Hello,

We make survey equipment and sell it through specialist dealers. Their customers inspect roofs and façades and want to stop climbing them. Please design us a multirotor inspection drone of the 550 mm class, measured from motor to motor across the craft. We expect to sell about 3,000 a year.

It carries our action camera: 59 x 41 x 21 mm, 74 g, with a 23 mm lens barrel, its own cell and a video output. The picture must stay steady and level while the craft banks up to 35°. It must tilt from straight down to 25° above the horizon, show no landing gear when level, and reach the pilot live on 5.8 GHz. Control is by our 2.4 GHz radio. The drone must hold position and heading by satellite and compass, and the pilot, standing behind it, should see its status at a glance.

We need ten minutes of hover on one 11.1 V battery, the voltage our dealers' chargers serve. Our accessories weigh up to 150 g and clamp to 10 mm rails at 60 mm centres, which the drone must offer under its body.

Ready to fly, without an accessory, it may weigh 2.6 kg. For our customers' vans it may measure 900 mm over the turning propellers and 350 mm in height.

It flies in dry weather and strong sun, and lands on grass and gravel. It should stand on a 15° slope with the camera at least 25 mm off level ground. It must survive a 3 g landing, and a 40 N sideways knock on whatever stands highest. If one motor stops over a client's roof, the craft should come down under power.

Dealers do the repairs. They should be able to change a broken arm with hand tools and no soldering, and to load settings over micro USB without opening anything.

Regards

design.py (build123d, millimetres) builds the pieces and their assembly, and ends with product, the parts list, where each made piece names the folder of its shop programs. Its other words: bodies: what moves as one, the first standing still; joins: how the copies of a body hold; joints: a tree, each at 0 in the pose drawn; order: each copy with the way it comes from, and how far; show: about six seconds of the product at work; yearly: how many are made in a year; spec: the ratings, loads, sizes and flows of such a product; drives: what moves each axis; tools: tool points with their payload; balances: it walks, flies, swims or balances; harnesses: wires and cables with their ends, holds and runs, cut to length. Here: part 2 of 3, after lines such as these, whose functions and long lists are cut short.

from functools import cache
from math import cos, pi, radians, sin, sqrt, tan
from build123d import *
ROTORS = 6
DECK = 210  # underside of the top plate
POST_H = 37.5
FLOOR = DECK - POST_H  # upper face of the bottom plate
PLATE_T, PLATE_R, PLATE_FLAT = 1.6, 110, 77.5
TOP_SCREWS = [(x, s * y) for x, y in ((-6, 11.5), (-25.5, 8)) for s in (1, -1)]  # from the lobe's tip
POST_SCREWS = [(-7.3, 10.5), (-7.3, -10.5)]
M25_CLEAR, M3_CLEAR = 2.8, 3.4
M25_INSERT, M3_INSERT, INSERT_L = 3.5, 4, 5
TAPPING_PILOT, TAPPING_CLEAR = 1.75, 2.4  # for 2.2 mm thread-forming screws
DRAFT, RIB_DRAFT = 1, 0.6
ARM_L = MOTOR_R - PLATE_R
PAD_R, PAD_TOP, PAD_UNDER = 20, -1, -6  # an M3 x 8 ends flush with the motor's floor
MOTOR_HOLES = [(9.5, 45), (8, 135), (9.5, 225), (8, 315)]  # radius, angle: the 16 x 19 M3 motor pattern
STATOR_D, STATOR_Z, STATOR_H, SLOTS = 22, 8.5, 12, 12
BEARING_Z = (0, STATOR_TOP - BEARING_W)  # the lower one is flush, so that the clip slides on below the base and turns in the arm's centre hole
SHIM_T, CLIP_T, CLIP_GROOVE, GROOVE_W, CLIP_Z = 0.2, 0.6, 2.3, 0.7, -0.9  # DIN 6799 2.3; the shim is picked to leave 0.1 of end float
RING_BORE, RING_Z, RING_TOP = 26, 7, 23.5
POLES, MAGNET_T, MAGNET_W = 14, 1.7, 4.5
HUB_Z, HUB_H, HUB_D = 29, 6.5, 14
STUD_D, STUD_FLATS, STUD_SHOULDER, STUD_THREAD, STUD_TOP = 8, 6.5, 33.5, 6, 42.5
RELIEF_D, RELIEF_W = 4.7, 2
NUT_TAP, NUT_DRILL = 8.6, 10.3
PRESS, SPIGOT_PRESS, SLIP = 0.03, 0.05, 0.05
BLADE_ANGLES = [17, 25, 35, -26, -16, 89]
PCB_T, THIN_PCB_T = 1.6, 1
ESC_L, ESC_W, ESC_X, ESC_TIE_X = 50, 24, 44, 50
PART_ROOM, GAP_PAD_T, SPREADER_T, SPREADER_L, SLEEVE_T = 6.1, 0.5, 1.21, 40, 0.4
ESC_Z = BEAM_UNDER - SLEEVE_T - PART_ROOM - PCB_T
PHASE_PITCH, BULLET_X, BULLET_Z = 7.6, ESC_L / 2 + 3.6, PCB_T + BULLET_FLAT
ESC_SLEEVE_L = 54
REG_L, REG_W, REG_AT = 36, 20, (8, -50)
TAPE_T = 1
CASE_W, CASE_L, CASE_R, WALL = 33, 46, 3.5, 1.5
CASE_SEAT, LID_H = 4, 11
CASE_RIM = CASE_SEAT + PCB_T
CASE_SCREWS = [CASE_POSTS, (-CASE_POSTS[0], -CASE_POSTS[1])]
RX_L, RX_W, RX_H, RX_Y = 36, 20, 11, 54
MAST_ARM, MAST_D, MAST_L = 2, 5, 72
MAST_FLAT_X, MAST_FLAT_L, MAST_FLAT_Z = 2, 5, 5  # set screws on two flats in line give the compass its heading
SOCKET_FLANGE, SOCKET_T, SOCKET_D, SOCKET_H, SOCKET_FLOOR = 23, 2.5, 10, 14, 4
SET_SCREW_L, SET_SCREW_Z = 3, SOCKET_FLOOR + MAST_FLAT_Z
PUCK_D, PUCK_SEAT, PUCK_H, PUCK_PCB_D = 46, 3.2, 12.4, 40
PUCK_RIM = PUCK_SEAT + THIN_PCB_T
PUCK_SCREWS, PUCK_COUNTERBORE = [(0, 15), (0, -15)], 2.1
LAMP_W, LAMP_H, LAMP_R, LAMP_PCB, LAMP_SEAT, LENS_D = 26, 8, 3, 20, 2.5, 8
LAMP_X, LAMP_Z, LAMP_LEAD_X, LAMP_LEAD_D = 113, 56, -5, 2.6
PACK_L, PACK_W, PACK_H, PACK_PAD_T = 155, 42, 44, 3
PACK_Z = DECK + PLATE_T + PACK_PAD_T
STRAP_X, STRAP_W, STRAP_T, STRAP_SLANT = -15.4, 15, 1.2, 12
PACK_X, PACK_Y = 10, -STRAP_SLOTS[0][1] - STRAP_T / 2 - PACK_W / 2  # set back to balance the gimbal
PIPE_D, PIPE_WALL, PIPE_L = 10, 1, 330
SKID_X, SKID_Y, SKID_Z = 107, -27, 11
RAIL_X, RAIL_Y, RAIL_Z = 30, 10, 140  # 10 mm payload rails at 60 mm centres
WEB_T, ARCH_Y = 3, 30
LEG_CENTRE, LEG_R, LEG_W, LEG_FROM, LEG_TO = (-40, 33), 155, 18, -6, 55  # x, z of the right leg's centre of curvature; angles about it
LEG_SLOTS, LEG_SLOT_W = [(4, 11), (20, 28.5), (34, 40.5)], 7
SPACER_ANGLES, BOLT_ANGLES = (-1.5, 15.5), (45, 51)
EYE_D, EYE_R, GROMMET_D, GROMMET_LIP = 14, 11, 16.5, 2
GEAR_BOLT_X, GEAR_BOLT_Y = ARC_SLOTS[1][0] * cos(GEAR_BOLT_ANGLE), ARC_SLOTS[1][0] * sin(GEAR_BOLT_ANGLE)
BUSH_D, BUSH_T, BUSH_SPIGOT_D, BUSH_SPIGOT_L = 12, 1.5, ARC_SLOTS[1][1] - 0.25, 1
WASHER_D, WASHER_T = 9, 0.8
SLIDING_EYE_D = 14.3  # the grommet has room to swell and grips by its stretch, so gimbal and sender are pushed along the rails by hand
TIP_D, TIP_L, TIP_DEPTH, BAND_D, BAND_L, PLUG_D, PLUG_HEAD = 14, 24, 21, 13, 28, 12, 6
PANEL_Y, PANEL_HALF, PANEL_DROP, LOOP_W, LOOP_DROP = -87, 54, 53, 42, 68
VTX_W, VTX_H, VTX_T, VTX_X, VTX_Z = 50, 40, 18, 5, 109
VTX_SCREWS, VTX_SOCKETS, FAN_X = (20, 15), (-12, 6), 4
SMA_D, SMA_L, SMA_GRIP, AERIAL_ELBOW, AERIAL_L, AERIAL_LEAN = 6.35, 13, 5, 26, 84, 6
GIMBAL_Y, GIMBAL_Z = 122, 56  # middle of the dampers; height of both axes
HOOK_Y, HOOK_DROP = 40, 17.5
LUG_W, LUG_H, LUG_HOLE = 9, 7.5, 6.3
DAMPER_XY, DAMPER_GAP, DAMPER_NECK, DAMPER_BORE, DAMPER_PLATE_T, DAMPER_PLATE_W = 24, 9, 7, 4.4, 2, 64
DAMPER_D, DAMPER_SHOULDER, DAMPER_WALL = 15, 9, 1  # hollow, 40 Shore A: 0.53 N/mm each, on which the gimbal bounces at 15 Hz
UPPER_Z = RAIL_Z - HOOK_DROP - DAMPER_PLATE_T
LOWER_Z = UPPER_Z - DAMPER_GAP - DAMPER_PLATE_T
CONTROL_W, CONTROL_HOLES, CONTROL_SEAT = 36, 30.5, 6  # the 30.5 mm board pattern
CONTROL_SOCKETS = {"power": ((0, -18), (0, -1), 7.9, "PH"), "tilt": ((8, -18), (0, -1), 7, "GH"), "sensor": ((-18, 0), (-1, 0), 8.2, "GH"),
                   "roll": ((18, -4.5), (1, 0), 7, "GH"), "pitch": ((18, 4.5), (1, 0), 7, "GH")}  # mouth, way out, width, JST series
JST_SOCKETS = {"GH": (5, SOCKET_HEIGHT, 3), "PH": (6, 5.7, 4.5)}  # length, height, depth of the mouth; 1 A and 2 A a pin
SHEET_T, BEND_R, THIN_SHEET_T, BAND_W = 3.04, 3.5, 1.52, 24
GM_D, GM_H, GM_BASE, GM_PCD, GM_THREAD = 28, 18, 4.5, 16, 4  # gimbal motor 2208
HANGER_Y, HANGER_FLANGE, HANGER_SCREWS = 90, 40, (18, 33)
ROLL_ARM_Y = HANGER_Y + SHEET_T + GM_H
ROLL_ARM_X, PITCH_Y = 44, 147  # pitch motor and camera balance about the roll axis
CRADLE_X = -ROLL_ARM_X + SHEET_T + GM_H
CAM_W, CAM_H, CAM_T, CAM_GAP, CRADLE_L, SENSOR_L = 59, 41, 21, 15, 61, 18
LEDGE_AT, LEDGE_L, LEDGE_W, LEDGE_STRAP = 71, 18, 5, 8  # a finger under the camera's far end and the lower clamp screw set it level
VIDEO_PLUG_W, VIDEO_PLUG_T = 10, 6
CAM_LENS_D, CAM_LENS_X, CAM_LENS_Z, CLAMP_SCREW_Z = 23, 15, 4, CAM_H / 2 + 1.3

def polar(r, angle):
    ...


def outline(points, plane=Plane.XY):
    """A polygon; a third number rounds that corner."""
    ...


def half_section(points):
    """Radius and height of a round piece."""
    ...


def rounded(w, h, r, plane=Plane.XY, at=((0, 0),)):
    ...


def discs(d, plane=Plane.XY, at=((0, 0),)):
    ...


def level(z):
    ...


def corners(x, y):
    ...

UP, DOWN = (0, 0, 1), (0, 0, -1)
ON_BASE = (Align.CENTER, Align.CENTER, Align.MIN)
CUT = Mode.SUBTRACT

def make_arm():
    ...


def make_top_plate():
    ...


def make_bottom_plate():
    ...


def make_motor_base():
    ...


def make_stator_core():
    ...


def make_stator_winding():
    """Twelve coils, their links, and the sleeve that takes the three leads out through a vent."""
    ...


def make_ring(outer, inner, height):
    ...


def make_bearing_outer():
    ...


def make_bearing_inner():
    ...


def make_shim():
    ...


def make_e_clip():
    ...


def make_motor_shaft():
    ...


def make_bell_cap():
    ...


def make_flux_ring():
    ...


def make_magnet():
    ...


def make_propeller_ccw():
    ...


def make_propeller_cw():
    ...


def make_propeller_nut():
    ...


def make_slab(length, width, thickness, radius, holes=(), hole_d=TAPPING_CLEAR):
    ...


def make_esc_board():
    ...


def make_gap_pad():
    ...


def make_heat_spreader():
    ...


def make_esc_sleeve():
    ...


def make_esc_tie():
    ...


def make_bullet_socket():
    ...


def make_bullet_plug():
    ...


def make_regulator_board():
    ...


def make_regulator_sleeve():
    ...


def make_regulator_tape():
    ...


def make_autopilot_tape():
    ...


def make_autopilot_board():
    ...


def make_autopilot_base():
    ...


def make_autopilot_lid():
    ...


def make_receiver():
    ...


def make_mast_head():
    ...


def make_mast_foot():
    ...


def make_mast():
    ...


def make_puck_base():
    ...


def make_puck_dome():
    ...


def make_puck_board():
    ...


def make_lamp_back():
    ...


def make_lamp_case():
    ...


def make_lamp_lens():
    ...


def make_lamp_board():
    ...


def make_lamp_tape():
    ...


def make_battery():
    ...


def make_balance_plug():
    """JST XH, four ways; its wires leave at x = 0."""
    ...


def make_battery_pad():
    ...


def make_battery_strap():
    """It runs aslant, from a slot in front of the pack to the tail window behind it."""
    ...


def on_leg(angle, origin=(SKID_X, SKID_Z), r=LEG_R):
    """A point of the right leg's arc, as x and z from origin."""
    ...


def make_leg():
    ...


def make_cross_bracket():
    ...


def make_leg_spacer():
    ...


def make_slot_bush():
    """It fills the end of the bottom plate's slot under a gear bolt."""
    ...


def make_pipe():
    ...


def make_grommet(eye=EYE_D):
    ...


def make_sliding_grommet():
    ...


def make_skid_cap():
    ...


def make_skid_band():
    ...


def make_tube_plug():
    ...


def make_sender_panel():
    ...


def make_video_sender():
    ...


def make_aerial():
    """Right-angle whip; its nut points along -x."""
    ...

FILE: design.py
# ---------------------------------------------------------------- gimbal
def make_rail_hook():
    with BuildPart() as hook:
        with BuildSketch():
            Circle(EYE_R)
            Rectangle(LUG_W - 1.5, HOOK_DROP - LUG_H + 1.5, align=(Align.CENTER, Align.MAX))
            Circle(SLIDING_EYE_D / 2, mode=CUT)
        extrude(amount=WEB_T / 2, both=True)
        extrude(rounded(LUG_W, LUG_H, 0.5, Plane.XY, [(0, LUG_H / 2 - HOOK_DROP)]), LUG_W / 2, both=True, taper=RIB_DRAFT)
        extrude(discs(M3_INSERT, Plane.XZ.offset(HOOK_DROP)), -LUG_HOLE, mode=CUT)
    return hook.part


def make_upper_damper_plate():
    edge, ear = DAMPER_PLATE_W / 2, HOOK_Y + 6
    quarter = [(edge, 16, 6), (RAIL_X + 6, 26, 6), (RAIL_X + 6, ear, 5), (RAIL_X - 6, ear, 5), (16, edge - 6, 6)]
    half = [(x, -y, r) for x, y, r in reversed(quarter)] + quarter
    bosses = corners(CONTROL_HOLES / 2, CONTROL_HOLES / 2)
    with BuildPart() as plate:
        extrude(outline(half + [(-x, -y, r) for x, y, r in half]), DAMPER_PLATE_T, dir=UP)
        extrude(rounded(22, 22, 5), DAMPER_PLATE_T, mode=CUT)
        extrude(discs(DAMPER_NECK, Plane.XY, corners(DAMPER_XY, DAMPER_XY)), DAMPER_PLATE_T, mode=CUT)
        extrude(discs(M3_CLEAR, Plane.XY, corners(RAIL_X, HOOK_Y)), DAMPER_PLATE_T, mode=CUT)
        extrude(discs(5, level(DAMPER_PLATE_T), bosses), CONTROL_SEAT - DAMPER_PLATE_T, taper=DRAFT)
        extrude(discs(TAPPING_PILOT, Plane.XY, bosses), CONTROL_SEAT, mode=CUT)
    return plate.part


def make_lower_damper_plate():
    with BuildPart() as plate:
        with BuildSketch():
            RectangleRounded(DAMPER_PLATE_W, DAMPER_PLATE_W, 8)
            with Locations((20, 0), (-20, 0)):
                RectangleRounded(12, 26, 4, mode=CUT)
            with Locations(*corners(DAMPER_XY, DAMPER_XY)):
                Circle(DAMPER_NECK / 2, mode=CUT)
            with Locations(*[(0, HANGER_Y + y - GIMBAL_Y) for y in HANGER_SCREWS]):
                Circle(M3_CLEAR / 2, mode=CUT)
        extrude(amount=DAMPER_PLATE_T)
    return plate.part


def damper_hollow(reach=DAMPER_GAP):
    half, shoulder, bore = DAMPER_GAP / 2 - DAMPER_WALL, DAMPER_SHOULDER / 2 - 0.2, DAMPER_BORE / 2
    with BuildPart() as hollow:
        with BuildSketch(Plane.XZ):
            with BuildLine():
                Polyline((shoulder, half), (bore, half), (bore, reach), (0, reach), (0, 0))
                mirror(about=Plane.XZ)
                ThreePointArc((shoulder, half), (DAMPER_D / 2 - DAMPER_WALL, 0), (shoulder, -half))
            make_face()
        revolve(axis=Axis.Z)
    return hollow.part


def make_damper():
    half, neck, plate, shoulder = DAMPER_GAP / 2, DAMPER_NECK / 2, DAMPER_GAP / 2 + DAMPER_PLATE_T, DAMPER_SHOULDER / 2
    with BuildPart() as damper:
        with BuildSketch(Plane.XZ):
            with BuildLine():
                Polyline((shoulder, half), (neck, half), (neck, plate), (5.3, plate), (5.3, plate + 0.8), (4, plate + 2), (0, plate + 2), (0, 0))
                mirror(about=Plane.XZ)
                ThreePointArc((shoulder, half), (DAMPER_D / 2, 0), (shoulder, -half))
            make_face()
        revolve(axis=Axis.Z)
        add(damper_hollow(), mode=CUT)
    return damper.part


def angle_section(reach, height, back):
    """Bent sheet seen along its bend: it lies on z = 0 from x = -back, and rises at x = reach."""
    return outline([(-back, 0), (reach, 0, BEND_R + SHEET_T), (reach, height), (reach - SHEET_T, height), (reach - SHEET_T, SHEET_T, BEND_R), (-back, SHEET_T)], Plane.XZ)


def gimbal_motor_holes(count=4):
    return [polar(GM_PCD / 2, 90 + 360 / count * k) for k in range(count)]


def make_hanger():
    reach = LOWER_Z - GIMBAL_Z
    with BuildPart() as hanger:
        extrude(angle_section(reach, HANGER_FLANGE, 0), BAND_W / 2, both=True)
        fillet(hanger.edges().filter_by(Axis.X).group_by(Axis.Z)[-1], 4)
        extrude(discs(GM_D + 4), SHEET_T)
        extrude(discs(M25_CLEAR, Plane.XY, gimbal_motor_holes()), SHEET_T, mode=CUT)
        extrude(discs(3, Plane.YZ.offset(reach), [(0, z) for z in HANGER_SCREWS]), -SHEET_T, mode=CUT)
    return hanger.part


def make_roll_arm():
    pitch_axis = PITCH_Y - ROLL_ARM_Y
    side = Plane((ROLL_ARM_X, 0, pitch_axis), (0, 1, 0), (1, 0, 0))
    with BuildPart() as arm:
        extrude(angle_section(ROLL_ARM_X, pitch_axis, 0), BAND_W / 2, both=True)
        extrude(discs(BAND_W), SHEET_T)
        extrude(discs(BAND_W, side), -SHEET_T)
        extrude(discs(M25_CLEAR, Plane.XY, gimbal_motor_holes()), SHEET_T, mode=CUT)
        extrude(discs(M25_CLEAR, side, gimbal_motor_holes()), -SHEET_T, mode=CUT)
    return arm.part


def make_cradle():
    reach, lens, root = CAM_T / 2 + SHEET_T, CAM_GAP + CAM_LENS_X, CRADLE_L - LEDGE_STRAP
    back = Plane((reach, 0, lens), (0, 1, 0), (1, 0, 0))
    with BuildPart() as cradle:
        extrude(angle_section(reach, CRADLE_L, 0), BAND_W / 2, both=True)
        fillet(cradle.edges().filter_by(Axis.X).group_by(Axis.Z)[-1].sort_by(Axis.Y)[0], 4)
        extrude(outline([(0, root), (CAM_H / 2, root), (CAM_H / 2, CRADLE_L), (0, CRADLE_L)], Plane.YZ.offset(reach)), SHEET_T, dir=(-1, 0, 0))
        finger = [(reach, root), (reach, LEDGE_AT, BEND_R + SHEET_T), (reach - LEDGE_L, LEDGE_AT), (reach - LEDGE_L, LEDGE_AT - SHEET_T),
                  (reach - SHEET_T, LEDGE_AT - SHEET_T, BEND_R), (reach - SHEET_T, root)]
        extrude(outline(finger, Plane.XZ.offset(-CAM_H / 2)), LEDGE_W, dir=(0, 1, 0))
        with BuildSketch():
            Circle(BAND_W / 2)
            split(bisect_by=Plane.YZ, keep=Keep.BOTTOM)
        extrude(amount=SHEET_T)
        with BuildSketch(back):
            SlotCenterToCenter(2 * CLAMP_SCREW_Z, 8)
        extrude(amount=-SHEET_T)
        extrude(discs(M25_CLEAR, Plane.XY, gimbal_motor_holes(2)), SHEET_T, mode=CUT)
        extrude(discs(2.5, back, [(CLAMP_SCREW_Z, 0), (-CLAMP_SCREW_Z, 0)]), -SHEET_T, mode=CUT)
    return cradle.part


def make_camera_clamp():
    ring, ear = CAM_LENS_D / 2 + 3.5, CLAMP_SCREW_Z + 3.5
    with BuildPart() as clamp:
        with BuildSketch():
            add(outline([(-3, -ear, 3), (3, -ear, 3), (12, 0), (11, 10), (3, ear, 3), (-3, ear, 3), (-11, 10), (-12, 0)]))
            with Locations((0, CAM_LENS_Z)):
                Circle(ring)
                Circle(CAM_LENS_D / 2 + 0.25, mode=CUT)
            with Locations((0, CLAMP_SCREW_Z), (0, -CLAMP_SCREW_Z)):
                Circle(M25_CLEAR / 2, mode=CUT)
            with Locations((0, -14.5)):
                SlotOverall(7, 3.5, rotation=90, mode=CUT)
        extrude(amount=THIN_SHEET_T)
    return clamp.part


def make_motor_cap():
    with BuildPart() as cap:
        extrude(discs(BAND_W), THIN_SHEET_T)
        extrude(discs(M25_CLEAR, Plane.XY, gimbal_motor_holes()), THIN_SHEET_T, mode=CUT)
    return cap.part


def make_gimbal_stator():
    r = GM_D / 2
    with BuildPart() as stator:
        revolve(half_section([(2.03, 0), (r - 0.5, 0), (r, 0.5), (r, GM_BASE), (5, GM_BASE), (5, GM_BASE + 1), (STATOR_D / 2, GM_BASE + 1),
                              (STATOR_D / 2, GM_H - GM_BASE), (3.5, GM_H - GM_BASE), (3.5, GM_H - GM_THREAD), (2.03, GM_H - GM_THREAD)]), Axis.Z)
        extrude(discs(2.5, Plane.XY, gimbal_motor_holes()), GM_BASE, mode=CUT)
    return stator.part


def make_gimbal_rotor():
    r = GM_D / 2
    with BuildPart() as rotor:
        revolve(half_section([(0, 1), (2, 1), (2, GM_H - GM_THREAD), (STATOR_D / 2 + 0.3, GM_H - GM_THREAD), (STATOR_D / 2 + 0.3, GM_BASE + 0.5),
                              (r, GM_BASE + 0.5), (r, GM_H - 1), (r - 1, GM_H), (0, GM_H)]), Axis.Z)
        extrude(discs(2.5, level(GM_H), gimbal_motor_holes()), -GM_THREAD, mode=CUT)
    return rotor.part


def make_gimbal_controller():
    with BuildPart() as board:
        add(make_slab(CONTROL_W, CONTROL_W, PCB_T, 2, corners(CONTROL_HOLES / 2, CONTROL_HOLES / 2)))
        with Locations((0, 0, PCB_T)):
            with Locations((0, 3)):
                Box(9, 9, 1.4, align=ON_BASE)
            with Locations((-6, 13), (6, 13)):
                Box(5, 5, 1, align=ON_BASE)
            for (x, y), (dx, dy), width, series in CONTROL_SOCKETS.values():
                length, height, depth = JST_SOCKETS[series]
                with Locations((x - length / 2 * dx, y - length / 2 * dy)):
                    Box(length if dx else width, width if dx else length, height, align=ON_BASE)
                with Locations((x, y, height / 2)):
                    Box(2 * depth if dx else width - 1.6, width - 1.6 if dx else 2 * depth, height - 1.2, mode=CUT)  # JST GH or PH socket
    return board.part


def make_sensor_tape():
    return make_slab(SENSOR_L, 14, TAPE_T, 2)


def make_camera_sensor():
    with BuildPart() as board:
        extrude(rounded(SENSOR_L, 14, 1), THIN_PCB_T)
        with Locations((0, 0, THIN_PCB_T)):
            Box(4, 4, 1, align=ON_BASE)
            with Locations((-SENSOR_L / 2 + 2, 0)):
                Box(4, 6, 3, align=ON_BASE)  # JST SH socket
    return board.part


def make_camera():
    """It looks along +y; x = 0 is the side toward the pitch motor."""
    front = Plane((0, CAM_T / 2, 0), (1, 0, 0), (0, -1, 0))
    with BuildPart() as camera:
        Box(CAM_W, CAM_T, CAM_H, align=(Align.MIN, Align.CENTER, Align.CENTER))
        fillet(camera.edges(), 2)
        extrude(discs(CAM_LENS_D, front, [(CAM_LENS_X, CAM_LENS_Z)]), -8)
        extrude(discs(CAM_LENS_D - 5, front.offset(-8), [(CAM_LENS_X, CAM_LENS_Z)]), 2, mode=CUT)
        with Locations((CAM_LENS_X, CAM_T / 2 - 1, CAM_LENS_Z)):
            Sphere(9.5)
        extrude(discs(11, front, [(48, -10)]), -0.8)
        extrude(rounded(14, 16, 1, front, [(48, 8)]), 0.4, mode=CUT)
        extrude(discs(11, level(CAM_H / 2), [(46, 0)]), 0.8)
        extrude(rounded(1.9, 6.9, 0.5, Plane.YZ.offset(CAM_W)), -5, mode=CUT)  # micro USB socket
    return camera.part


def make_video_plug():
    with BuildPart() as plug:
        extrude(rounded(VIDEO_PLUG_W, VIDEO_PLUG_W, 2, Plane.YZ), VIDEO_PLUG_T)
        extrude(rounded(1.9 + PRESS, 6.9 + PRESS, 0.5, Plane.YZ), -4.5)  # micro USB
    return plug.part


# ---------------------------------------------------------------- standard parts
def make_cap_screw(d, length):
    """ISO 4762"""
    head, key = {2.5: (4.5, 2), 3: (5.5, 2.5)}[d]
    with BuildPart() as screw:
        revolve(half_section([(0, -length), (d / 2, -length), (d / 2, 0), (head / 2, 0), (head / 2, d - 0.25), (head / 2 - 0.25, d), (0, d)]), Axis.Z)
        with BuildSketch(level(d)):
            RegularPolygon(key / 2, 6, major_radius=False)
        extrude(amount=-0.55 * d, mode=CUT)
    return screw.part


def make_button_screw(d, length):
    """ISO 7380"""
    head, height, key = {2.5: (4.7, 1.4, 1.5), 3: (5.7, 1.65, 2)}[d]
    with BuildPart() as screw:
        revolve(half_section([(0, -length), (d / 2, -length), (d / 2, 0), (head / 2, 0), (head / 2, 0.25), (0.32 * head, height, 1.2), (0, height)]), Axis.Z)
        with BuildSketch(level(height)):
            RegularPolygon(key / 2, 6, major_radius=False)
        extrude(amount=-1, mode=CUT)
    return screw.part


def make_tapping_screw(length):
    with BuildPart() as screw:
        revolve(half_section([(0, -length), (0.2, -length), (1.1, 1.8 - length), (1.1, 0), (2.1, 0), (2.1, 1.8, 0.9), (0, 1.8)]), Axis.Z)
        with BuildSketch(level(1.8)):
            Rectangle(2.2, 0.5)
            Rectangle(0.5, 2.2)
        extrude(amount=-0.9, mode=CUT)
    return screw.part


def make_set_screw():
    """ISO 4026 M3"""
    with BuildPart() as screw:
        extrude(discs(3), -SET_SCREW_L)
        chamfer(screw.edges().group_by(Axis.Z)[0], 0.35)
        with BuildSketch():
            RegularPolygon(0.75, 6, major_radius=False)
        extrude(amount=-1.2, mode=CUT)
    return screw.part


def make_large_washer():
    """ISO 7093 M3"""
    return make_ring(WASHER_D, 3.2, WASHER_T)


def make_insert(outer, d):
    with BuildPart() as insert:
        extrude(discs(outer), -INSERT_L)
        extrude(discs(d), -INSERT_L, mode=CUT)
    return insert.part


def make_lock_nut():
    """ISO 10511 M3"""
    with BuildPart() as nut:
        with BuildSketch():
            RegularPolygon(2.75, 6, major_radius=False)
        extrude(amount=2.4)
        extrude(discs(5.2, level(2.4)), 1.6, taper=14)
        extrude(discs(3), 4, mode=CUT)
    return nut.part


# ---------------------------------------------------------------- where things stand
NUMBERS = range(1, ROTORS + 1)
ARM_AT = [Rot(0, 0, 360 / ROTORS * n) * Pos(PLATE_R, 0, DECK) for n in NUMBERS]
MOTOR_AT = [arm * Pos(ARM_L, 0, PAD_TOP) for arm in ARM_AT]
ROTOR_AT = [Pos(motor.position) * Rot(0, 0, angle) for motor, angle in zip(MOTOR_AT, BLADE_ANGLES)]
ESC_AT = [arm * Pos(ESC_X, 0, ESC_Z) for arm in ARM_AT]
FLIP, TO_TAIL, TO_NOSE, TO_RIGHT = Rot(180, 0, 0), Rot(90, 0, 0), Rot(-90, 0, 0), Rot(0, 90, 0)
SIDES = (1, -1)
BULLETS = [esc * Pos(BULLET_X, k * PHASE_PITCH, BULLET_Z) * TO_RIGHT for esc in ESC_AT for k in (1, 0, -1)]
PILOT_AT = Pos(0, 0, FLOOR + TAPE_T)
REGULATOR_AT = Pos(*REG_AT, FLOOR + TAPE_T + SLEEVE_T)
RECEIVER_AT = Pos(0, RX_Y, FLOOR + TAPE_T)
MAST_AT = ARM_AT[MAST_ARM - 1] * Pos(TOP_SCREWS[2][0], 0, PLATE_T)
MAST_HEAD_AT = MAST_AT * Pos(0, 0, MAST_L + 2 * SOCKET_FLOOR) * FLIP
PUCK_AT = Pos(MAST_HEAD_AT.position)
PACK_END_AT = Pos(PACK_X - PACK_L / 2 + 0.5, PACK_Y, PACK_Z + PACK_H / 2)
BALANCE_AT = PACK_END_AT * Pos(-42, 0, 2)
MAIN_PLUG_AT = Pos(-85, -100, 169) * Rot(0, 0, -14) * Rot(0, 10, 0)
LAMP_AT = Pos(LAMP_X, -ARCH_Y - WEB_T / 2 - TAPE_T, LAMP_Z) * TO_TAIL
FEET = [Pos(x, y, SKID_Z) for x, y in corners(SKID_X, ARCH_Y)]
BRACKET_Y = ARCH_Y - WEB_T
SKID_TAIL, RAIL_TAIL = SKID_Y - PIPE_L / 2, RAIL_Y - PIPE_L / 2
HOOKS = [Pos(x, GIMBAL_Y + y, RAIL_Z) for x, y in corners(RAIL_X, HOOK_Y)]
EYES = FEET + [Pos(x, y, RAIL_Z) for x, y in corners(RAIL_X, BRACKET_Y)]
SLIDING_EYES = HOOKS + [Pos(s * RAIL_X, PANEL_Y, RAIL_Z) for s in SIDES]
GEAR_BOLTS = [Pos(x, y, FLOOR) for x, y in corners(GEAR_BOLT_X, GEAR_BOLT_Y)]
SENDER_AT = Pos(VTX_X, PANEL_Y - WEB_T / 2, VTX_Z) * TO_TAIL
CONTROL_AT = Pos(0, GIMBAL_Y, UPPER_Z + CONTROL_SEAT)
HANGER_AT = Plane((0, HANGER_Y, GIMBAL_Z), (0, 0, 1), (0, 1, 0)).location
ROLL_MOTOR_AT = HANGER_AT * Pos(0, 0, SHEET_T)
ROLL_ARM_AT = Plane((0, ROLL_ARM_Y, GIMBAL_Z), (-1, 0, 0), (0, 1, 0)).location
CRADLE_AT = Plane((CRADLE_X, PITCH_Y, GIMBAL_Z), (0, -1, 0), (1, 0, 0)).location
PITCH_MOTOR_AT = CRADLE_AT * Pos(0, 0, -GM_H)
CAMERA_AT = Pos(CRADLE_X + CAM_GAP, PITCH_Y, GIMBAL_Z)
VIDEO_PLUG_AT = CAMERA_AT * Pos(CAM_W, 0, 0)
CLAMP_AT = CAMERA_AT * Pos(CAM_LENS_X, CAM_T / 2 + THIN_SHEET_T, 0) * TO_TAIL
SENSOR_AT = Pos(CRADLE_X + CRADLE_L - SENSOR_L / 2 - 1, PITCH_Y - CAM_T / 2 - SHEET_T - TAPE_T, GIMBAL_Z) * TO_TAIL
FLOOR_SCREWS = [arm * Pos(*hole, -POST_H - PLATE_T) * FLIP for arm in ARM_AT for hole in POST_SCREWS]
DECK_SCREWS = [arm * Pos(*hole, PLATE_T) for n, arm in zip(NUMBERS, ARM_AT) for hole in (TOP_SCREWS[:2] if n == MAST_ARM else TOP_SCREWS)]


def through_legs(angles, y):
    """Places on all four legs, at y from the middle, looking outward."""
    return [Pos(sx * x, sy * y, z) * (TO_NOSE if sy > 0 else TO_TAIL) for sx, sy in corners(1, 1) for x, z in (on_leg(a, (0, 0)) for a in angles)]


def round_motor(place, z, turn=Rot(), count=4):
    return [place * Pos(*hole, z) * turn for hole in gimbal_motor_holes(count)]


if __name__ == "__main__":
    arm, motor_base, stator_core, stator_winding = make_arm(), make_motor_base(), make_stator_core(), make_stator_winding()
    bearing_outer, bearing_inner, shim, e_clip = make_bearing_outer(), make_bearing_inner(), make_shim(), make_e_clip()
    motor_shaft, bell_cap, flux_ring, magnet = make_motor_shaft(), make_bell_cap(), make_flux_ring(), make_magnet()
    propeller_ccw, propeller_cw, propeller_nut = make_propeller_ccw(), make_propeller_cw(), make_propeller_nut()
    esc_board, gap_pad, heat_spreader, esc_sleeve, esc_tie = make_esc_board(), make_gap_pad(), make_heat_spreader(), make_esc_sleeve(), make_esc_tie()
    bullet_socket, bullet_plug = make_bullet_socket(), make_bullet_plug()
    leg, cross_bracket, leg_spacer, pipe, grommet = make_leg(), make_cross_bracket(), make_leg_spacer(), make_pipe(), make_grommet()
    skid_cap, skid_band, tube_plug, rail_hook, damper = make_skid_cap(), make_skid_band(), make_tube_plug(), make_rail_hook(), make_damper()
    gimbal_stator, gimbal_rotor, lock_nut, slot_bush = make_gimbal_stator(), make_gimbal_rotor(), make_lock_nut(), make_slot_bush()
    arm_insert, lug_insert = make_insert(M25_INSERT, 2.5), make_insert(M3_INSERT, 3)
    frame_screw, mast_screw, clamp_screw, motor_screw = make_cap_screw(2.5, 6), make_cap_screw(2.5, 8), make_cap_screw(2.5, 25), make_button_screw(3, 8)
    leg_bolt, hook_screw, gimbal_screw, cap_screw = make_button_screw(3, 12), make_button_screw(3, 6), make_button_screw(2.5, 6), make_button_screw(2.5, 8)
    case_screw, board_screw, hanger_screw = make_tapping_screw(9.5), make_tapping_screw(6.5), make_button_screw(3, 5)
    gear_bolt, large_washer, set_screw, sliding_grommet = make_button_screw(3, 12), make_large_washer(), make_set_screw(), make_sliding_grommet()
    assembly = Compound(children=[
        Pos(0, 0, FLOOR - PLATE_T) * make_bottom_plate(),  # Bottom plate-1
        Pos(0, 0, DECK) * make_top_plate(),  # Top plate-1
        *[place * arm for place in ARM_AT],  # Arm
        *[place * Pos(*hole) * arm_insert for place in ARM_AT for hole in TOP_SCREWS],  # Arm insert
        *[place * Pos(*hole, -POST_H) * FLIP * arm_insert for place in ARM_AT for hole in POST_SCREWS],  # Arm insert
        *[place * frame_screw for place in FLOOR_SCREWS + DECK_SCREWS],  # Frame screw
        *[place * motor_base for place in MOTOR_AT],  # Motor base
        *[place * Pos(0, 0, STATOR_Z) * stator_core for place in MOTOR_AT],  # Stator core
        *[place * Pos(0, 0, STATOR_Z) * stator_winding for place in MOTOR_AT],  # Stator winding
        *[place * Pos(0, 0, z) * bearing_outer for place in MOTOR_AT for z in BEARING_Z],  # Bearing outer ring
        *[place * Pos(0, 0, z) * bearing_inner for place in ROTOR_AT for z in BEARING_Z],  # Bearing inner ring
        *[place * motor_shaft for place in ROTOR_AT],  # Motor shaft
        *[place * Pos(0, 0, CLIP_Z + CLIP_T) * shim for place in ROTOR_AT],  # Shim
        *[place * Pos(0, 0, CLIP_Z) * e_clip for place in ROTOR_AT],  # E-clip
        *[place * bell_cap for place in ROTOR_AT[0::2]],  # Bell cap CCW
        *[place * bell_cap for place in ROTOR_AT[1::2]],  # Bell cap CW
        *[place * Pos(0, 0, RING_Z) * flux_ring for place in ROTOR_AT],  # Flux ring
        *[place * Pos(0, 0, STATOR_Z) * Rot(0, 0, 360 / POLES * k) * magnet for place in ROTOR_AT for k in range(POLES)],  # Magnet
        *[place * Pos(0, 0, HUB_Z) * propeller_ccw for place in ROTOR_AT[0::2]],  # Propeller CCW
        *[place * Pos(0, 0, HUB_Z) * propeller_cw for place in ROTOR_AT[1::2]],  # Propeller CW
        *[place * Pos(0, 0, HUB_Z + HUB_H) * propeller_nut for place in ROTOR_AT[0::2]],  # Propeller nut CCW
        *[place * Pos(0, 0, HUB_Z + HUB_H) * propeller_nut for place in ROTOR_AT[1::2]],  # Propeller nut CW
        *[place * Pos(*polar(*hole), PAD_UNDER - PAD_TOP) * FLIP * motor_screw for place in MOTOR_AT for hole in MOTOR_HOLES],  # Motor screw
        *[place * esc_board for place in ESC_AT],  # ESC board
        *[place * Pos(0, 0, -GAP_PAD_T) * gap_pad for place in ESC_AT],  # Thermal pad
        *[place * Pos(0, 0, -GAP_PAD_T - SPREADER_T) * heat_spreader for place in ESC_AT],  # Heat spreader
        *[place * Pos(BULLET_X - ESC_SLEEVE_L / 2, 0, 0) * esc_sleeve for place in ESC_AT],  # ESC sleeve
        *[place * Pos(ESC_TIE_X, 0, 0) * esc_tie for place in ARM_AT],  # ESC tie
        *[place * bullet_socket for place in BULLETS],  # Bullet socket
        *[place * bullet_plug for place in BULLETS],  # Bullet plug
        Pos(0, 0, FLOOR) * make_autopilot_tape(),  # Autopilot tape-1
        PILOT_AT * make_autopilot_base(),  # Autopilot base-1
        PILOT_AT * Pos(0, 0, CASE_SEAT) * make_autopilot_board(),  # Autopilot board-1
        PILOT_AT * Pos(0, 0, CASE_RIM) * make_autopilot_lid(),  # Autopilot lid-1
        *[PILOT_AT * Pos(*hole, CASE_SEAT - WALL) * FLIP * case_screw for hole in CASE_SCREWS],  # Case screw
        Pos(*REG_AT, FLOOR) * make_regulator_tape(),  # Mounting tape-1
        REGULATOR_AT * make_regulator_board(),  # Regulator board-1
        REGULATOR_AT * make_regulator_sleeve(),  # Regulator sleeve-1
        Pos(0, RX_Y, FLOOR) * make_regulator_tape(),  # Mounting tape-2
        RECEIVER_AT * make_receiver(),  # Receiver-1
        MAST_AT * make_mast_foot(),  # Mast foot-1
        *[MAST_AT * Pos(0, y, SOCKET_T) * mast_screw for _, y in TOP_SCREWS[2:]],  # Mast screw
        MAST_AT * Pos(0, 0, SOCKET_FLOOR) * make_mast(),  # Mast-1
        MAST_HEAD_AT * make_mast_head(),  # Mast head-1
        *[place * Pos(MAST_FLAT_X + SET_SCREW_L, 0, SET_SCREW_Z) * TO_RIGHT * set_screw for place in (MAST_AT, MAST_HEAD_AT)],  # Set screw
        PUCK_AT * make_puck_base(),  # Puck base-1
        PUCK_AT * Pos(0, 0, PUCK_SEAT) * make_puck_board(),  # Puck board-1
        PUCK_AT * Pos(0, 0, PUCK_RIM) * make_puck_dome(),  # Puck dome-1
        *[PUCK_AT * Pos(*hole, PUCK_COUNTERBORE) * FLIP * board_screw for hole in PUCK_SCREWS],  # Board screw
        Pos(PACK_X, PACK_Y, DECK + PLATE_T) * make_battery_pad(),  # Battery pad-1
        Pos(PACK_X, PACK_Y, PACK_Z) * make_battery(),  # Battery-1
        BALANCE_AT * make_balance_plug(),  # Balance plug-1
        Pos(STRAP_X, PACK_Y + PACK_W / 2, DECK) * make_battery_strap(),  # Battery strap-1
        *[foot * Rot(0, 0, 0 if foot.position.X > 0 else 180) * TO_TAIL * leg for foot in FEET],  # Leg
        *[Rot(0, 0, angle) * Pos(0, BRACKET_Y, RAIL_Z) * TO_TAIL * cross_bracket for angle in (0, 180)],  # Cross bracket
        *[place * leg_bolt for place in through_legs(BOLT_ANGLES, ARCH_Y + WEB_T / 2)],  # Leg bolt
        *[place * FLIP * lock_nut for place in through_legs(BOLT_ANGLES, BRACKET_Y - WEB_T / 2)],  # Lock nut
        *[place * leg_spacer for place in through_legs(SPACER_ANGLES, 0)[:4]],  # Leg spacer
        *[place * motor_screw for place in through_legs(SPACER_ANGLES, ARCH_Y + WEB_T / 2)],  # Gear screw
        *[place * slot_bush for place in GEAR_BOLTS],  # Slot bush
        *[place * Pos(0, 0, BUSH_T) * gear_bolt for place in GEAR_BOLTS],  # Gear bolt
        *[place * Pos(0, 0, -PLATE_T - WEB_T - WASHER_T) * large_washer for place in GEAR_BOLTS],  # Gear washer
        *[place * Pos(0, 0, -PLATE_T - WEB_T - WASHER_T) * FLIP * lock_nut for place in GEAR_BOLTS],  # Lock nut
        *[place * TO_TAIL * grommet for place in EYES],  # Grommet
        *[place * TO_TAIL * sliding_grommet for place in SLIDING_EYES],  # Sliding grommet
        *[Pos(s * SKID_X, SKID_TAIL, SKID_Z) * TO_NOSE * pipe for s in SIDES],  # Skid
        *[Pos(s * RAIL_X, RAIL_TAIL, RAIL_Z) * TO_NOSE * pipe for s in SIDES],  # Rail
        *[Pos(s * SKID_X, SKID_TAIL + PIPE_L - TIP_DEPTH, SKID_Z) * TO_NOSE * skid_cap for s in SIDES],  # Skid cap
        *[Pos(s * SKID_X, SKID_TAIL, SKID_Z) * TO_NOSE * skid_band for s in SIDES],  # Skid sleeve
        *[Pos(s * SKID_X, SKID_TAIL, SKID_Z) * TO_TAIL * tube_plug for s in SIDES],  # Tube plug
        *[Pos(s * RAIL_X, RAIL_TAIL, RAIL_Z) * TO_TAIL * tube_plug for s in SIDES],  # Tube plug
        *[Pos(s * RAIL_X, RAIL_TAIL + PIPE_L, RAIL_Z) * TO_NOSE * tube_plug for s in SIDES],  # Tube plug
        LAMP_AT * Pos(0, 0, -TAPE_T) * make_lamp_tape(),  # Lamp tape-1
        LAMP_AT * make_lamp_back(),  # Lamp back-1
        LAMP_AT * Pos(0, 0, WALL) * make_lamp_board(),  # Lamp board-1
        LAMP_AT * Pos(0, 0, WALL) * make_lamp_case(),  # Lamp case-1
        LAMP_AT * Pos(0, 0, LAMP_H - WALL) * make_lamp_lens(),  # Lamp lens-1
        Pos(0, PANEL_Y, RAIL_Z) * TO_TAIL * make_sender_panel(),  # Sender panel-1
        SENDER_AT * make_video_sender(),  # Video sender-1
        *[SENDER_AT * Pos(*hole, -WEB_T) * FLIP * gimbal_screw for hole in corners(*VTX_SCREWS)],  # Sender screw
        Pos(SENDER_AT.position) * Pos(VTX_W / 2 + SMA_L - SMA_GRIP, -VTX_T / 2, 0) * make_aerial(),  # Aerial-1
        *[place * TO_TAIL * rail_hook for place in HOOKS],  # Rail hook
        *[place * Pos(0, 0, -HOOK_DROP) * FLIP * lug_insert for place in HOOKS],  # Lug insert
        *[place * Pos(0, 0, UPPER_Z - RAIL_Z) * FLIP * hook_screw for place in HOOKS],  # Plate screw
        Pos(0, GIMBAL_Y, UPPER_Z) * make_upper_damper_plate(),  # Upper damper plate-1
        CONTROL_AT * make_gimbal_controller(),  # Gimbal controller-1
        *[CONTROL_AT * Pos(*hole, PCB_T) * board_screw for hole in corners(CONTROL_HOLES / 2, CONTROL_HOLES / 2)],  # Board screw
        *[Pos(x, GIMBAL_Y + y, UPPER_Z - DAMPER_GAP / 2) * damper for x, y in corners(DAMPER_XY, DAMPER_XY)],  # Damper
        Pos(0, GIMBAL_Y, LOWER_Z) * make_lower_damper_plate(),  # Lower damper plate-1
        *[Pos(0, HANGER_Y + y, LOWER_Z + DAMPER_PLATE_T) * hanger_screw for y in HANGER_SCREWS],  # Hanger screw
        HANGER_AT * make_hanger(),  # Hanger-1
        HANGER_AT * Pos(0, 0, -THIN_SHEET_T) * make_motor_cap(),  # Roll motor cap-1
        *[place * cap_screw for place in round_motor(HANGER_AT, -THIN_SHEET_T, FLIP)],  # Cap screw
        *[place * gimbal_stator for place in (ROLL_MOTOR_AT, PITCH_MOTOR_AT)],  # Gimbal motor stator
        *[place * gimbal_rotor for place in (ROLL_MOTOR_AT, PITCH_MOTOR_AT)],  # Gimbal motor rotor
        ROLL_ARM_AT * make_roll_arm(),  # Roll arm-1

        *[place * gimbal_screw for place in round_motor(ROLL_ARM_AT, SHEET_T) + round_motor(PITCH_MOTOR_AT, -SHEET_T, FLIP) + round_motor(CRADLE_AT, SHEET_T, count=2)],  # Gimbal screw
        CRADLE_AT * make_cradle(),  # Cradle-1
        SENSOR_AT * Pos(0, 0, -TAPE_T) * make_sensor_tape(),  # Sensor tape-1
        SENSOR_AT * make_camera_sensor(),  # Camera sensor-1
        CAMERA_AT * make_camera(),  # Camera-1
        VIDEO_PLUG_AT * make_video_plug(),  # Video plug-1
        CLAMP_AT * make_camera_clamp(),  # Camera clamp-1
        *[CLAMP_AT * Pos(0, s * CLAMP_SCREW_Z) * FLIP * clamp_screw for s in SIDES],  # Clamp screw
    ])


# ---------------------------------------------------------------- the product
def copies(name, first, last):
    return [f"{name}-{n}" for n in range(first, last + 1)]


def share(name, n, each):
    """The copies that belong to the n-th of several like sub-assemblies."""
    return copies(name, each * (n - 1) + 1, each * n)


def point(place, x=0, y=0, z=0):
    return [round(v, 3) for v in (place * Pos(x, y, z)).position]


def way(place, x, y, z):
    return [round(v, 5) for v in (place * Pos(x, y, z)).position - place.position]


def put(what, side=None, travel=30):
    step = {"put": [what] if isinstance(what, str) else what}
    return {**step, "from": list(side), "travel": travel} if side else step


def group(name, *steps):
    return {"group": name, "steps": list(steps)}


def made(folder, material, finish, **more):
    return {"folder": folder, "material": material, "finish": finish, **more}


def bought(name, material, finish, grams, **more):
    return {"bought": name, "material": material, "finish": finish, "grams": grams, **more}


def standard(name, finish="blackened steel"):
    return {"bought": name, "finish": finish}


def thread(d, pitch, start, end, male=False, **more):
    return {"male": male, "d": d, "pitch": pitch, "from": list(start), "to": list(end), **more}


def tapped_m25(holes, start, end):
    return [thread(2.5, 0.45, (*hole, start), (*hole, end)) for hole in holes]


def handed(name, n):
    """Odd rotors turn anticlockwise. Even ones turn clockwise and have left-hand threads, so that a propeller's play on its flats never backs the nut off."""
    return f"{name} {'CCW' if n % 2 else 'CW'}-{(n + 1) // 2}"


NOSE, TAIL, RIGHT, LEFT = (0, 1, 0), (0, -1, 0), (1, 0, 0), (-1, 0, 0)
NYLON, ALUMINIUM, SHEET_ALLOY, MAST_ALLOY = "PA6-GF30", "aluminium 6061-T6", "aluminium 5052-H32", "aluminium 7075-T6"
BLACK, BLACK_METAL = "black plastic", "black anodised"
ON_STUD, IN_NUT = (STUD_THREAD, 1, (0, 0, STUD_TOP), (0, 0, STUD_SHOULDER + RELIEF_W)), (STUD_THREAD, 1, (0, 0, 0), (0, 0, NUT_TAP))
WOUND_STATOR = "wound brushless motor stator 2212, 12 slots, 920 rpm/V, 11.1 V 15 A"
BALL_BEARING = "ball bearing 693ZZ 3x8x4"
PACK = "lithium-polymer battery 3S 11.1 V 7000 mAh 30C with balance lead"
GIMBAL_MOTOR = "brushless gimbal motor 2208, 12 V 0.5 A"

PIECES = {
    "Bottom plate": made("bottom_plate", "FR4", BLACK),
    "Top plate": made("top_plate", "FR4", BLACK),
    "Arm": made("arm", NYLON, BLACK),
    "Motor base": made("motor_base", ALUMINIUM, BLACK_METAL),
    "Motor shaft": made("motor_shaft", "stainless steel 420", "stainless steel"),
    "Bell cap CCW": made("bell_cap_ccw", ALUMINIUM, BLACK_METAL, threads=[thread(*ON_STUD, male=True)]),
    "Bell cap CW": made("bell_cap_cw", ALUMINIUM, BLACK_METAL, threads=[thread(*ON_STUD, male=True, left=True)]),  # M6 left-hand
    "Flux ring": made("flux_ring", "mild steel S235", "nickel"),
    "Propeller CCW": made("propeller_ccw", NYLON, "dark grey plastic"),
    "Propeller CW": made("propeller_cw", NYLON, "dark grey plastic"),
    "Propeller nut CCW": made("propeller_nut_ccw", ALUMINIUM, "aluminium", threads=[thread(*IN_NUT)]),
    "Propeller nut CW": made("propeller_nut_cw", ALUMINIUM, "aluminium", threads=[thread(*IN_NUT, left=True)]),
    "ESC board": made("esc_board", "FR4", "green plastic"),
    "Thermal pad": made("gap_pad", "silicone", "grey rubber"),
    "Heat spreader": made("heat_spreader", SHEET_ALLOY, "aluminium"),
    "Autopilot tape": made("autopilot_tape", "foam", "grey foam"),
    "Autopilot base": made("autopilot_base", "ABS", "#d8431f plastic"),
    "Autopilot board": made("autopilot_board", "FR4", "green plastic"),
    "Autopilot lid": made("autopilot_lid", "ABS", "#d8431f plastic"),
    "Mounting tape": made("regulator_tape", "foam", "grey foam"),
    "Regulator board": made("regulator_board", "FR4", "green plastic"),
    "Mast foot": made("mast_foot", ALUMINIUM, "aluminium"),
    "Mast": made("mast", MAST_ALLOY, "aluminium"),
    "Mast head": made("mast_head", ALUMINIUM, "aluminium"),
    "Puck base": made("puck_base", "ASA", BLACK),
    "Puck board": made("puck_board", "FR4", "green plastic"),
    "Puck dome": made("puck_dome", "ASA", "white plastic"),
    "Leg": made("leg", NYLON, BLACK),
    "Cross bracket": made("cross_bracket", NYLON, BLACK),
    "Leg spacer": made("leg_spacer", ALUMINIUM, BLACK_METAL),
    "Slot bush": made("slot_bush", ALUMINIUM, BLACK_METAL),
    "Skid": made("pipe", ALUMINIUM, BLACK_METAL),
    "Rail": made("pipe", ALUMINIUM, BLACK_METAL),
    "Skid cap": made("skid_cap", "rubber EPDM", "#f2392c rubber"),
    "Skid sleeve": made("skid_band", "silicone", "#d5d8dc rubber"),
    "Tube plug": made("tube_plug", "rubber EPDM", "black rubber"),
    "Lamp tape": made("lamp_tape", "foam", "grey foam"),
    "Lamp back": made("lamp_back", "ASA", "#f7941d plastic"),
    "Lamp board": made("lamp_board", "FR4", "white plastic"),
    "Lamp case": made("lamp_case", "ASA", "#f7941d plastic"),
    "Lamp lens": made("lamp_lens", "PC", "clear"),
    "Sender panel": made("sender_panel", NYLON, BLACK),
    "Rail hook": made("rail_hook", NYLON, BLACK),
    "Upper damper plate": made("upper_damper_plate", NYLON, BLACK),
    "Lower damper plate": made("lower_damper_plate", NYLON, BLACK),
    "Damper": made("damper", "silicone", "black rubber"),
    "Hanger": made("hanger", SHEET_ALLOY, BLACK_METAL),
    "Roll motor cap": made("motor_cap", SHEET_ALLOY, "aluminium"),
    "Roll arm": made("roll_arm", SHEET_ALLOY, BLACK_METAL),
    "Cradle": made("cradle", SHEET_ALLOY, BLACK_METAL),
    "Sensor tape": made("sensor_tape", "foam", "grey foam"),
    "Camera clamp": made("camera_clamp", SHEET_ALLOY, BLACK_METAL),
    "Stator core": bought(WOUND_STATOR, "electrical steel M270-35A", "#5f7f5a paint", 14),
    "Stator winding": bought(WOUND_STATOR, "copper", "copper", 8),
    "Bearing outer ring": bought(BALL_BEARING, "bearing steel 100Cr6", "steel", 0.6),
    "Bearing inner ring": bought(BALL_BEARING, "bearing steel 100Cr6", "steel", 0.25),
    "Shim": bought("shim washer 3 x 4.6 x 0.2", "brass C260", "brass", 0.02),
    "Magnet": bought("neodymium arc magnet N42SH 12 x 4.5 x 1.7", "neodymium", "nickel", 0.68),
    "ESC sleeve": bought("heat-shrink sleeve 25 mm", "rubber", "black rubber", 1.4),
    "Regulator sleeve": bought("heat-shrink sleeve 20 mm", "rubber", "black rubber", 0.8),
    "ESC tie": bought("cable tie 3.6 mm", "PA6", BLACK, 0.4, flexible=True),
    "Bullet socket": bought("3.5 mm bullet connector, female, gold-plated, 40 A", "brass C260", "brass", 0.5),
    "Bullet plug": bought("3.5 mm bullet connector, male, sleeved, 40 A", "brass C260", "black rubber", 0.7),
    "Receiver": bought("2.4 GHz radio receiver with PPM and servo outputs and two whisker aerials, 5 V 0.2 W", "ABS", BLACK, 9),
    "Battery": bought(PACK, "PVC", "#8b9096 plastic", 610),
    "Balance plug": bought(PACK, "PA6", "white plastic", 0.4),
    "Battery pad": bought("self-adhesive hook-and-loop tape, both halves", "fabric", "black fabric", 3),
    "Battery strap": bought("hook-and-loop battery strap 15 mm", "fabric", "#f56aa5 fabric", 4),
    "Video sender": bought("5.8 GHz video transmitter with fan, 12 V 6 W", ALUMINIUM, "#1c1a22 paint", 62, threads=tapped_m25(corners(*VTX_SCREWS), 0, 5)
                           + [thread(SMA_D, 0.706, (VTX_W / 2 + SMA_L, 0, VTX_T / 2), (VTX_W / 2 + 4, 0, VTX_T / 2), True)]),
    "Aerial": bought("5.8 GHz right-angle whip aerial, SMA", "ABS", BLACK, 10, threads=[thread(SMA_D, 0.706, (0, 0, 0), (SMA_GRIP, 0, 0))]),
    "Grommet": bought("rubber grommet 9.5 x 14 for a 3 mm panel", "rubber EPDM", "black rubber", 1.1),
    "Sliding grommet": bought("rubber grommet 9.5 x 14 for a 3 mm panel, stretched on the rail", "rubber EPDM", "black rubber", 1),
    "Gear washer": bought("large washer ISO 7093, 3.2 x 9 x 0.8", "steel DC01", "blackened steel", 0.35),
    "Gimbal controller": bought("two-axis brushless gimbal controller board, 12 V 1.5 A", "FR4", BLACK, 9),
    "Camera sensor": bought("gimbal inertial sensor board, 3.3 V", "FR4", BLACK, 1.5),
    "Gimbal motor stator": bought(GIMBAL_MOTOR, ALUMINIUM, BLACK_METAL, 22, threads=tapped_m25(gimbal_motor_holes(), 0, GM_BASE)),
    "Gimbal motor rotor": bought(GIMBAL_MOTOR, ALUMINIUM, BLACK_METAL, 17, threads=tapped_m25(gimbal_motor_holes(), GM_H, GM_H - GM_THREAD)),
    "Camera": bought("action camera 59 x 41 x 21 with its own cell and video output", "ABS", BLACK, 74),
    "Video plug": bought("flat right-angle micro USB plug", "PVC", BLACK, 1),
    "Arm insert": standard("INSERT M2.5x5", "brass"),
    "Lug insert": standard("INSERT M3x5", "brass"),
    "E-clip": standard("DIN6799 2.3"),
    "Frame screw": standard("ISO4762 M2.5x6"),
    "Mast screw": standard("ISO4762 M2.5x8"),
    "Set screw": standard("ISO4026 M3x3", "stainless steel"),  # not magnetic, as one stands under the compass
    "Clamp screw": standard("ISO4762 M2.5x25"),
    "Motor screw": standard("ISO7380 M3x8"),
    "Gear screw": standard("ISO7380 M3x8"),
    "Gear bolt": standard("ISO7380 M3x12"),
    "Leg bolt": standard("ISO7380 M3x12"),
    "Plate screw": standard("ISO7380 M3x6"),
    "Hanger screw": standard("ISO7380 M3x5"),
    "Gimbal screw": standard("ISO7380 M2.5x6"),
    "Sender screw": standard("ISO7380 M2.5x6"),
    "Cap screw": standard("ISO7380 M2.5x8", "stainless steel"),
    "Case screw": standard("TAPPING 2.2x9.5", "zinc steel"),
    "Board screw": standard("TAPPING 2.2x6.5", "stainless steel"),  # not magnetic, as two stand beside the compass
    "Lock nut": standard("ISO10511 M3", "zinc steel"),
}

BODIES = {
    "frame": ["Bottom plate-1"],
    **{f"rotor {n}": [f"{name}-{n}" for name in ("Motor shaft", "Flux ring", "Shim", "E-clip")]
       + [handed(name, n) for name in ("Bell cap", "Propeller", "Propeller nut")] + share("Magnet", n, POLES) + share("Bearing inner ring", n, 2) for n in NUMBERS},
    "roll link": ["Roll arm-1", "Gimbal motor rotor-1", "Gimbal motor stator-2", *copies("Gimbal screw", 1, 8)],
    "pitch link": ["Cradle-1", "Gimbal motor rotor-2", "Camera-1", "Video plug-1", "Camera clamp-1", "Sensor tape-1", "Camera sensor-1", *copies("Gimbal screw", 9, 10), *copies("Clamp screw", 1, 2)],
}


def post_inserts(n):
    return share("Arm insert", 2 * ROTORS + n, 2)


def arm_joins(n):
    pairs = [("Stator core", "Motor base", "glue"), ("Thermal pad", "ESC board", "glue"),
             ("Heat spreader", "Thermal pad", "glue"), ("ESC tie", "ESC sleeve", "tie"), ("ESC tie", "Arm", "tie"),
             ("ESC sleeve", "ESC board", "press")]  # shrunk on by heat
    return ([[f"{a}-{n}", f"{b}-{n}", how] for a, b, how in pairs]
            + [[f"{name}-{n}", handed("Bell cap", n), "press"] for name in ("Motor shaft", "Flux ring")]  # with retaining compound
            + [[insert, f"Arm-{n}", "press"] for insert in share("Arm insert", n, 4) + post_inserts(n)]  # knurled and heat-set
            + [[ring, f"Motor base-{n}", "press"] for ring in share("Bearing outer ring", n, 2)]
            + [[ring, f"Motor shaft-{n}", "press"] for ring in share("Bearing inner ring", n, 2)]  # a push fit between shoulder and clip
            + [[socket, f"ESC board-{n}", "solder"] for socket in share("Bullet socket", n, 3)]
            + [[*pair, "press"] for pair in zip(share("Bullet plug", n, 3), share("Bullet socket", n, 3))]  # sprung contacts
            + [[magnet, f"Flux ring-{n}", "glue"] for magnet in share("Magnet", n, POLES)])  # the bell is then balanced with putty


EYE_HOLDERS = copies("Leg", 1, 4) + ["Cross bracket-1"] * 2 + ["Cross bracket-2"] * 2 + copies("Rail hook", 1, 4) + ["Sender panel-1"] * 2
EYE_TUBES = [f"{'Skid' if eye.position.Z < RAIL_Z else 'Rail'}-{1 if eye.position.X > 0 else 2}" for eye in EYES + SLIDING_EYES]
GROMMETS = copies("Grommet", 1, len(EYES)) + copies("Sliding grommet", 1, len(SLIDING_EYES))
# Every screw in a metal thread, but for those in lock nuts, is set with removable threadlocker, which isn't listed
JOINS = [
    *[join for n in NUMBERS for join in arm_joins(n)],
    *[[*pair, "snap"] for pair in zip(GROMMETS, EYE_HOLDERS)],
    *[[*pair, "press"] for pair in zip(GROMMETS, EYE_TUBES)],
    *[[f"Lug insert-{n}", f"Rail hook-{n}", "press"] for n in range(1, 5)],  # knurled and heat-set
    *[[f"{tip}-{n}", f"Skid-{n}", "press"] for tip in ("Skid cap", "Skid sleeve", "Tube plug") for n in (1, 2)],
    *[[f"Tube plug-{n + end}", f"Rail-{n}", "press"] for n in (1, 2) for end in (2, 4)],
    *[[f"Damper-{n}", f"{plate} damper plate-1", "snap"] for n in range(1, 5) for plate in ("Upper", "Lower")],
    *[[tape, other, "glue"] for tape, *pair in (("Autopilot tape-1", "Bottom plate-1", "Autopilot base-1"), ("Mounting tape-1", "Bottom plate-1", "Regulator sleeve-1"),
                                                ("Mounting tape-2", "Bottom plate-1", "Receiver-1"), ("Lamp tape-1", "Leg-4", "Lamp back-1"),
                                                ("Sensor tape-1", "Cradle-1", "Camera sensor-1"), ("Battery pad-1", "Top plate-1")) for other in pair],
    ["Regulator sleeve-1", "Regulator board-1", "press"],  # shrunk on by heat
    ["Video plug-1", "Camera-1", "press"],  # sprung latches
    ["Puck base-1", "Mast head-1", "glue"],
    ["Battery pad-1", "Battery-1", "glue"],  # its loop half is stuck to the pack, and peels off the hooks with it
    ["Battery strap-1", "Battery-1", "tie"], ["Battery strap-1", "Top plate-1", "tie"],
    ["Lamp board-1", "Lamp back-1", "glue"], ["Lamp case-1", "Lamp back-1", "glue"], ["Lamp lens-1", "Lamp case-1", "glue"],
]


def arm_steps(n):
    arm = ARM_AT[n - 1]
    bell = group(f"bell {n}", put(handed("Bell cap", n)), put(f"Motor shaft-{n}", DOWN), put(f"Flux ring-{n}", DOWN), put(share("Magnet", n, POLES), DOWN))
    bearings = [put([f"Bearing {ring} ring-{2 * n - 1 + k}" for ring in ("outer", "inner")], side) for k, side in enumerate((DOWN, UP))]
    motor = group(f"motor {n}", put(f"Motor base-{n}"), *bearings, put([f"Stator core-{n}", f"Stator winding-{n}"], UP), bell, put(f"@bell {n}", UP),
                  put(f"Shim-{n}", DOWN), put(f"E-clip-{n}", way(ROTOR_AT[n - 1], -1, 0, 0)))
    return [group(f"arm {n}", put(f"Arm-{n}"), put(share("Arm insert", n, 4), UP), put(post_inserts(n), DOWN), motor, put(f"@motor {n}", UP), put(share("Motor screw", n, 4), DOWN, 70)),
            put(f"@arm {n}", UP, 100), put(share("Frame screw", n, 2), DOWN),
            put(f"@ESC {n}", DOWN, 50), {"put": [f"ESC tie-{n}"], "in_place": "tied"}, put(share("Bullet plug", n, 3), way(arm, 1, 0, 0), 15)]


def esc_steps(n):
    return group(f"ESC {n}", put(f"ESC board-{n}"), put(share("Bullet socket", n, 3), UP), put(f"Thermal pad-{n}", DOWN), put(f"Heat spreader-{n}", DOWN),
                 put(f"ESC sleeve-{n}", way(ARM_AT[n - 1], 1, 0, 0), 60))


def arch_steps(n, outward):
    inward = [-v for v in outward]
    return group(f"arch {n}", put(f"Cross bracket-{n}"), put(share("Leg", n, 2), outward), put(share("Leg bolt", n, 4), outward),
                 put(share("Lock nut", n, 4), inward), put(share("Grommet", n, 2) + share("Grommet", n + 2, 2), outward))


ORDER = [
    *[esc_steps(n) for n in NUMBERS],
    group("regulator", put("Regulator board-1"), put("Regulator sleeve-1", RIGHT, 45)),
    put("Bottom plate-1"),  # all its leads are soldered on now, while it is bare and can be warmed
    *[step for n in NUMBERS for step in arm_steps(n)],
    group("skid gear", arch_steps(1, NOSE), put("@arch 1"), put(copies("Leg spacer", 1, 4), TAIL), put(copies("Gear screw", 1, 4), NOSE),
          arch_steps(2, TAIL), put("@arch 2", TAIL), put(copies("Gear screw", 5, 8), TAIL),
          put(copies("Skid", 1, 2) + copies("Rail", 1, 2), TAIL, 240), put(copies("Skid cap", 1, 2), NOSE, 60), put(copies("Skid sleeve", 1, 2), TAIL, 40),
          put(copies("Tube plug", 1, 2), TAIL)),
    put("@skid gear", DOWN, 60), put(copies("Slot bush", 1, 4), UP, 80), put(copies("Gear bolt", 1, 4), UP, 80), put(copies("Gear washer", 1, 4), DOWN), put(copies("Lock nut", 9, 12), DOWN),
    group("autopilot", put("Autopilot base-1"), put("Autopilot board-1", UP), put("Autopilot lid-1", UP), put(copies("Case screw", 1, 2), DOWN)),
    group("puck", put("Puck base-1"), put("Puck board-1", UP), put("Puck dome-1", UP), put(copies("Board screw", 1, 2), DOWN)),
    put(["Autopilot tape-1", *copies("Mounting tape", 1, 2)], UP, 80), put("@autopilot", UP, 80), put("@regulator", UP, 80), put("Receiver-1", UP, 80),
    group("lamp", put("Lamp case-1"), put("Lamp lens-1", NOSE), group("lamp back", put("Lamp back-1"), put("Lamp board-1", TAIL)), put("@lamp back", NOSE), put("Lamp tape-1", NOSE)),
    put("@lamp", TAIL),
    group("sender", put("Sender panel-1"), put(copies("Sliding grommet", 5, 6), TAIL), put("Video sender-1", TAIL), put(copies("Sender screw", 1, 4), NOSE), put("Aerial-1", RIGHT)),
    put("@sender", TAIL, 100),
    group("gimbal", put("Hanger-1"), put(["Gimbal motor stator-1", "Gimbal motor rotor-1"], NOSE, 50), put("Roll motor cap-1", TAIL), put(copies("Cap screw", 1, 4), TAIL),
          put("Roll arm-1", NOSE), put(copies("Gimbal screw", 1, 4), NOSE, 60),
          group("camera head", put("Cradle-1"), put(["Gimbal motor stator-2", "Gimbal motor rotor-2"], LEFT), put(copies("Gimbal screw", 9, 10), RIGHT, 70),
                put("Sensor tape-1", TAIL), put("Camera sensor-1", TAIL), put("Camera-1", NOSE), put("Camera clamp-1", NOSE), put(copies("Clamp screw", 1, 2), NOSE, 40),
                put("Video plug-1", RIGHT)),
          put("@camera head", RIGHT, 70), put(copies("Gimbal screw", 5, 8), LEFT),
          put("Lower damper plate-1", UP), put(copies("Hanger screw", 1, 2), UP), put(copies("Damper", 1, 4), UP),
          group("gimbal mount", put("Upper damper plate-1"),
                *[step for n in range(1, 5) for step in (group(f"hook {n}", put(f"Rail hook-{n}"), put(f"Lug insert-{n}", DOWN), put(f"Sliding grommet-{n}", NOSE)), put(f"@hook {n}", UP))],
                put(copies("Plate screw", 1, 4), DOWN), put("Gimbal controller-1", UP), put(copies("Board screw", 3, 6), UP)),
          put("@gimbal mount", UP)),
    put("@gimbal", NOSE, 110), put(copies("Tube plug", 3, 4), TAIL), put(copies("Tube plug", 5, 6), NOSE),
    put("Top plate-1", UP, 60), put(copies("Frame screw", len(FLOOR_SCREWS) + 1, len(FLOOR_SCREWS) + len(DECK_SCREWS)), UP),
    put("Mast foot-1", UP), put(copies("Mast screw", 1, 2), UP), put("Mast-1", UP), put("Mast head-1", UP), put(copies("Set screw", 1, 2), way(MAST_AT, 1, 0, 0), 10), put("@puck", UP),
    put("Battery pad-1", UP), put(["Battery-1", "Balance plug-1"], UP, 100), {"put": ["Battery strap-1"], "in_place": "threaded"},
    *[put([handed(name, n) for n in NUMBERS], UP) for name in ("Propeller", "Propeller nut")],
]


def board_end(board, ref, out=None, **more):
    return {"board": board, "ref": ref, **({"out": list(out)} if out else {}), **more}


def plate_end(ref, out):
    return board_end("Bottom plate-1", ref, out, after="Bottom plate-1")


def wire_end(by, place, at, out, row, **more):
    return {"by": by, "at": point(place, *at), "out": way(place, *out), "row": way(place, *row), **more}


def unit_end(unit, *where, **more):
    return wire_end(*where, on=unit, **more)


def controller_end(socket, pins, **more):
    mouth, (dx, dy), _, series = CONTROL_SOCKETS[socket]
    _, height, _ = JST_SOCKETS[series]
    return unit_end("Gimbal controller-1", f"JST {series} {pins}", CONTROL_AT, (*mouth, PCB_T + height / 2), (dx, dy, 0), (-dy, dx, 0), keyed="by wire colour", **more)


def sender_end(socket, pins):
    return unit_end("Video sender-1", f"JST GH {pins}", SENDER_AT, (VTX_SOCKETS[socket], VTX_H / 2, VTX_T / 2), (0, 1, 0), (1, 0, 0))


def receiver_end(side):
    return unit_end("Receiver-1", "Dupont 3", RECEIVER_AT, (side * RX_L / 2, 0, RX_H / 2), (side, 0, 0), (0, 1, 0), keyed="by lead length")


def tie(piece, at, along):
    return {"tie": piece, "at": list(at), "along": list(along)}


def leg_tie(n, angle, d):
    """On the outer face of leg n, running down it, for a lead of diameter d."""
    (sx, sy), (x, z), (dx, dz) = corners(1, 1)[n - 1], on_leg(angle, (0, 0), LEG_R - (LEG_W + LEG_SLOT_W) / 4), polar(1, angle - 90)
    return tie(f"Leg-{n}", (sx * x, sy * (ARCH_Y + (WEB_T + d) / 2 + 0.1), z), (sx * dx, 0, dz))


def mast_tie(height):
    return tie("Mast-1", point(Pos(MAST_AT.position), MAST_D / 2 + 1.7, 0, height), UP)


def stuck(by, piece, at, along):
    return {"by": by, "on": piece, "at": list(at), "along": list(along)}


def under_plate(x, y):
    return stuck("tape", "Bottom plate-1", (x, y, FLOOR - PLATE_T - 1.1), NOSE)


def pin_to_pin(a, b, size, amps, cores, first=1):
    """cores: each net with its colour, in the order of the pins."""
    return [[net, f"{a}.{first + k}", f"{b}.{1 + k}", f"{size} {colour}", amps] for k, (net, colour) in enumerate(cores.items())]
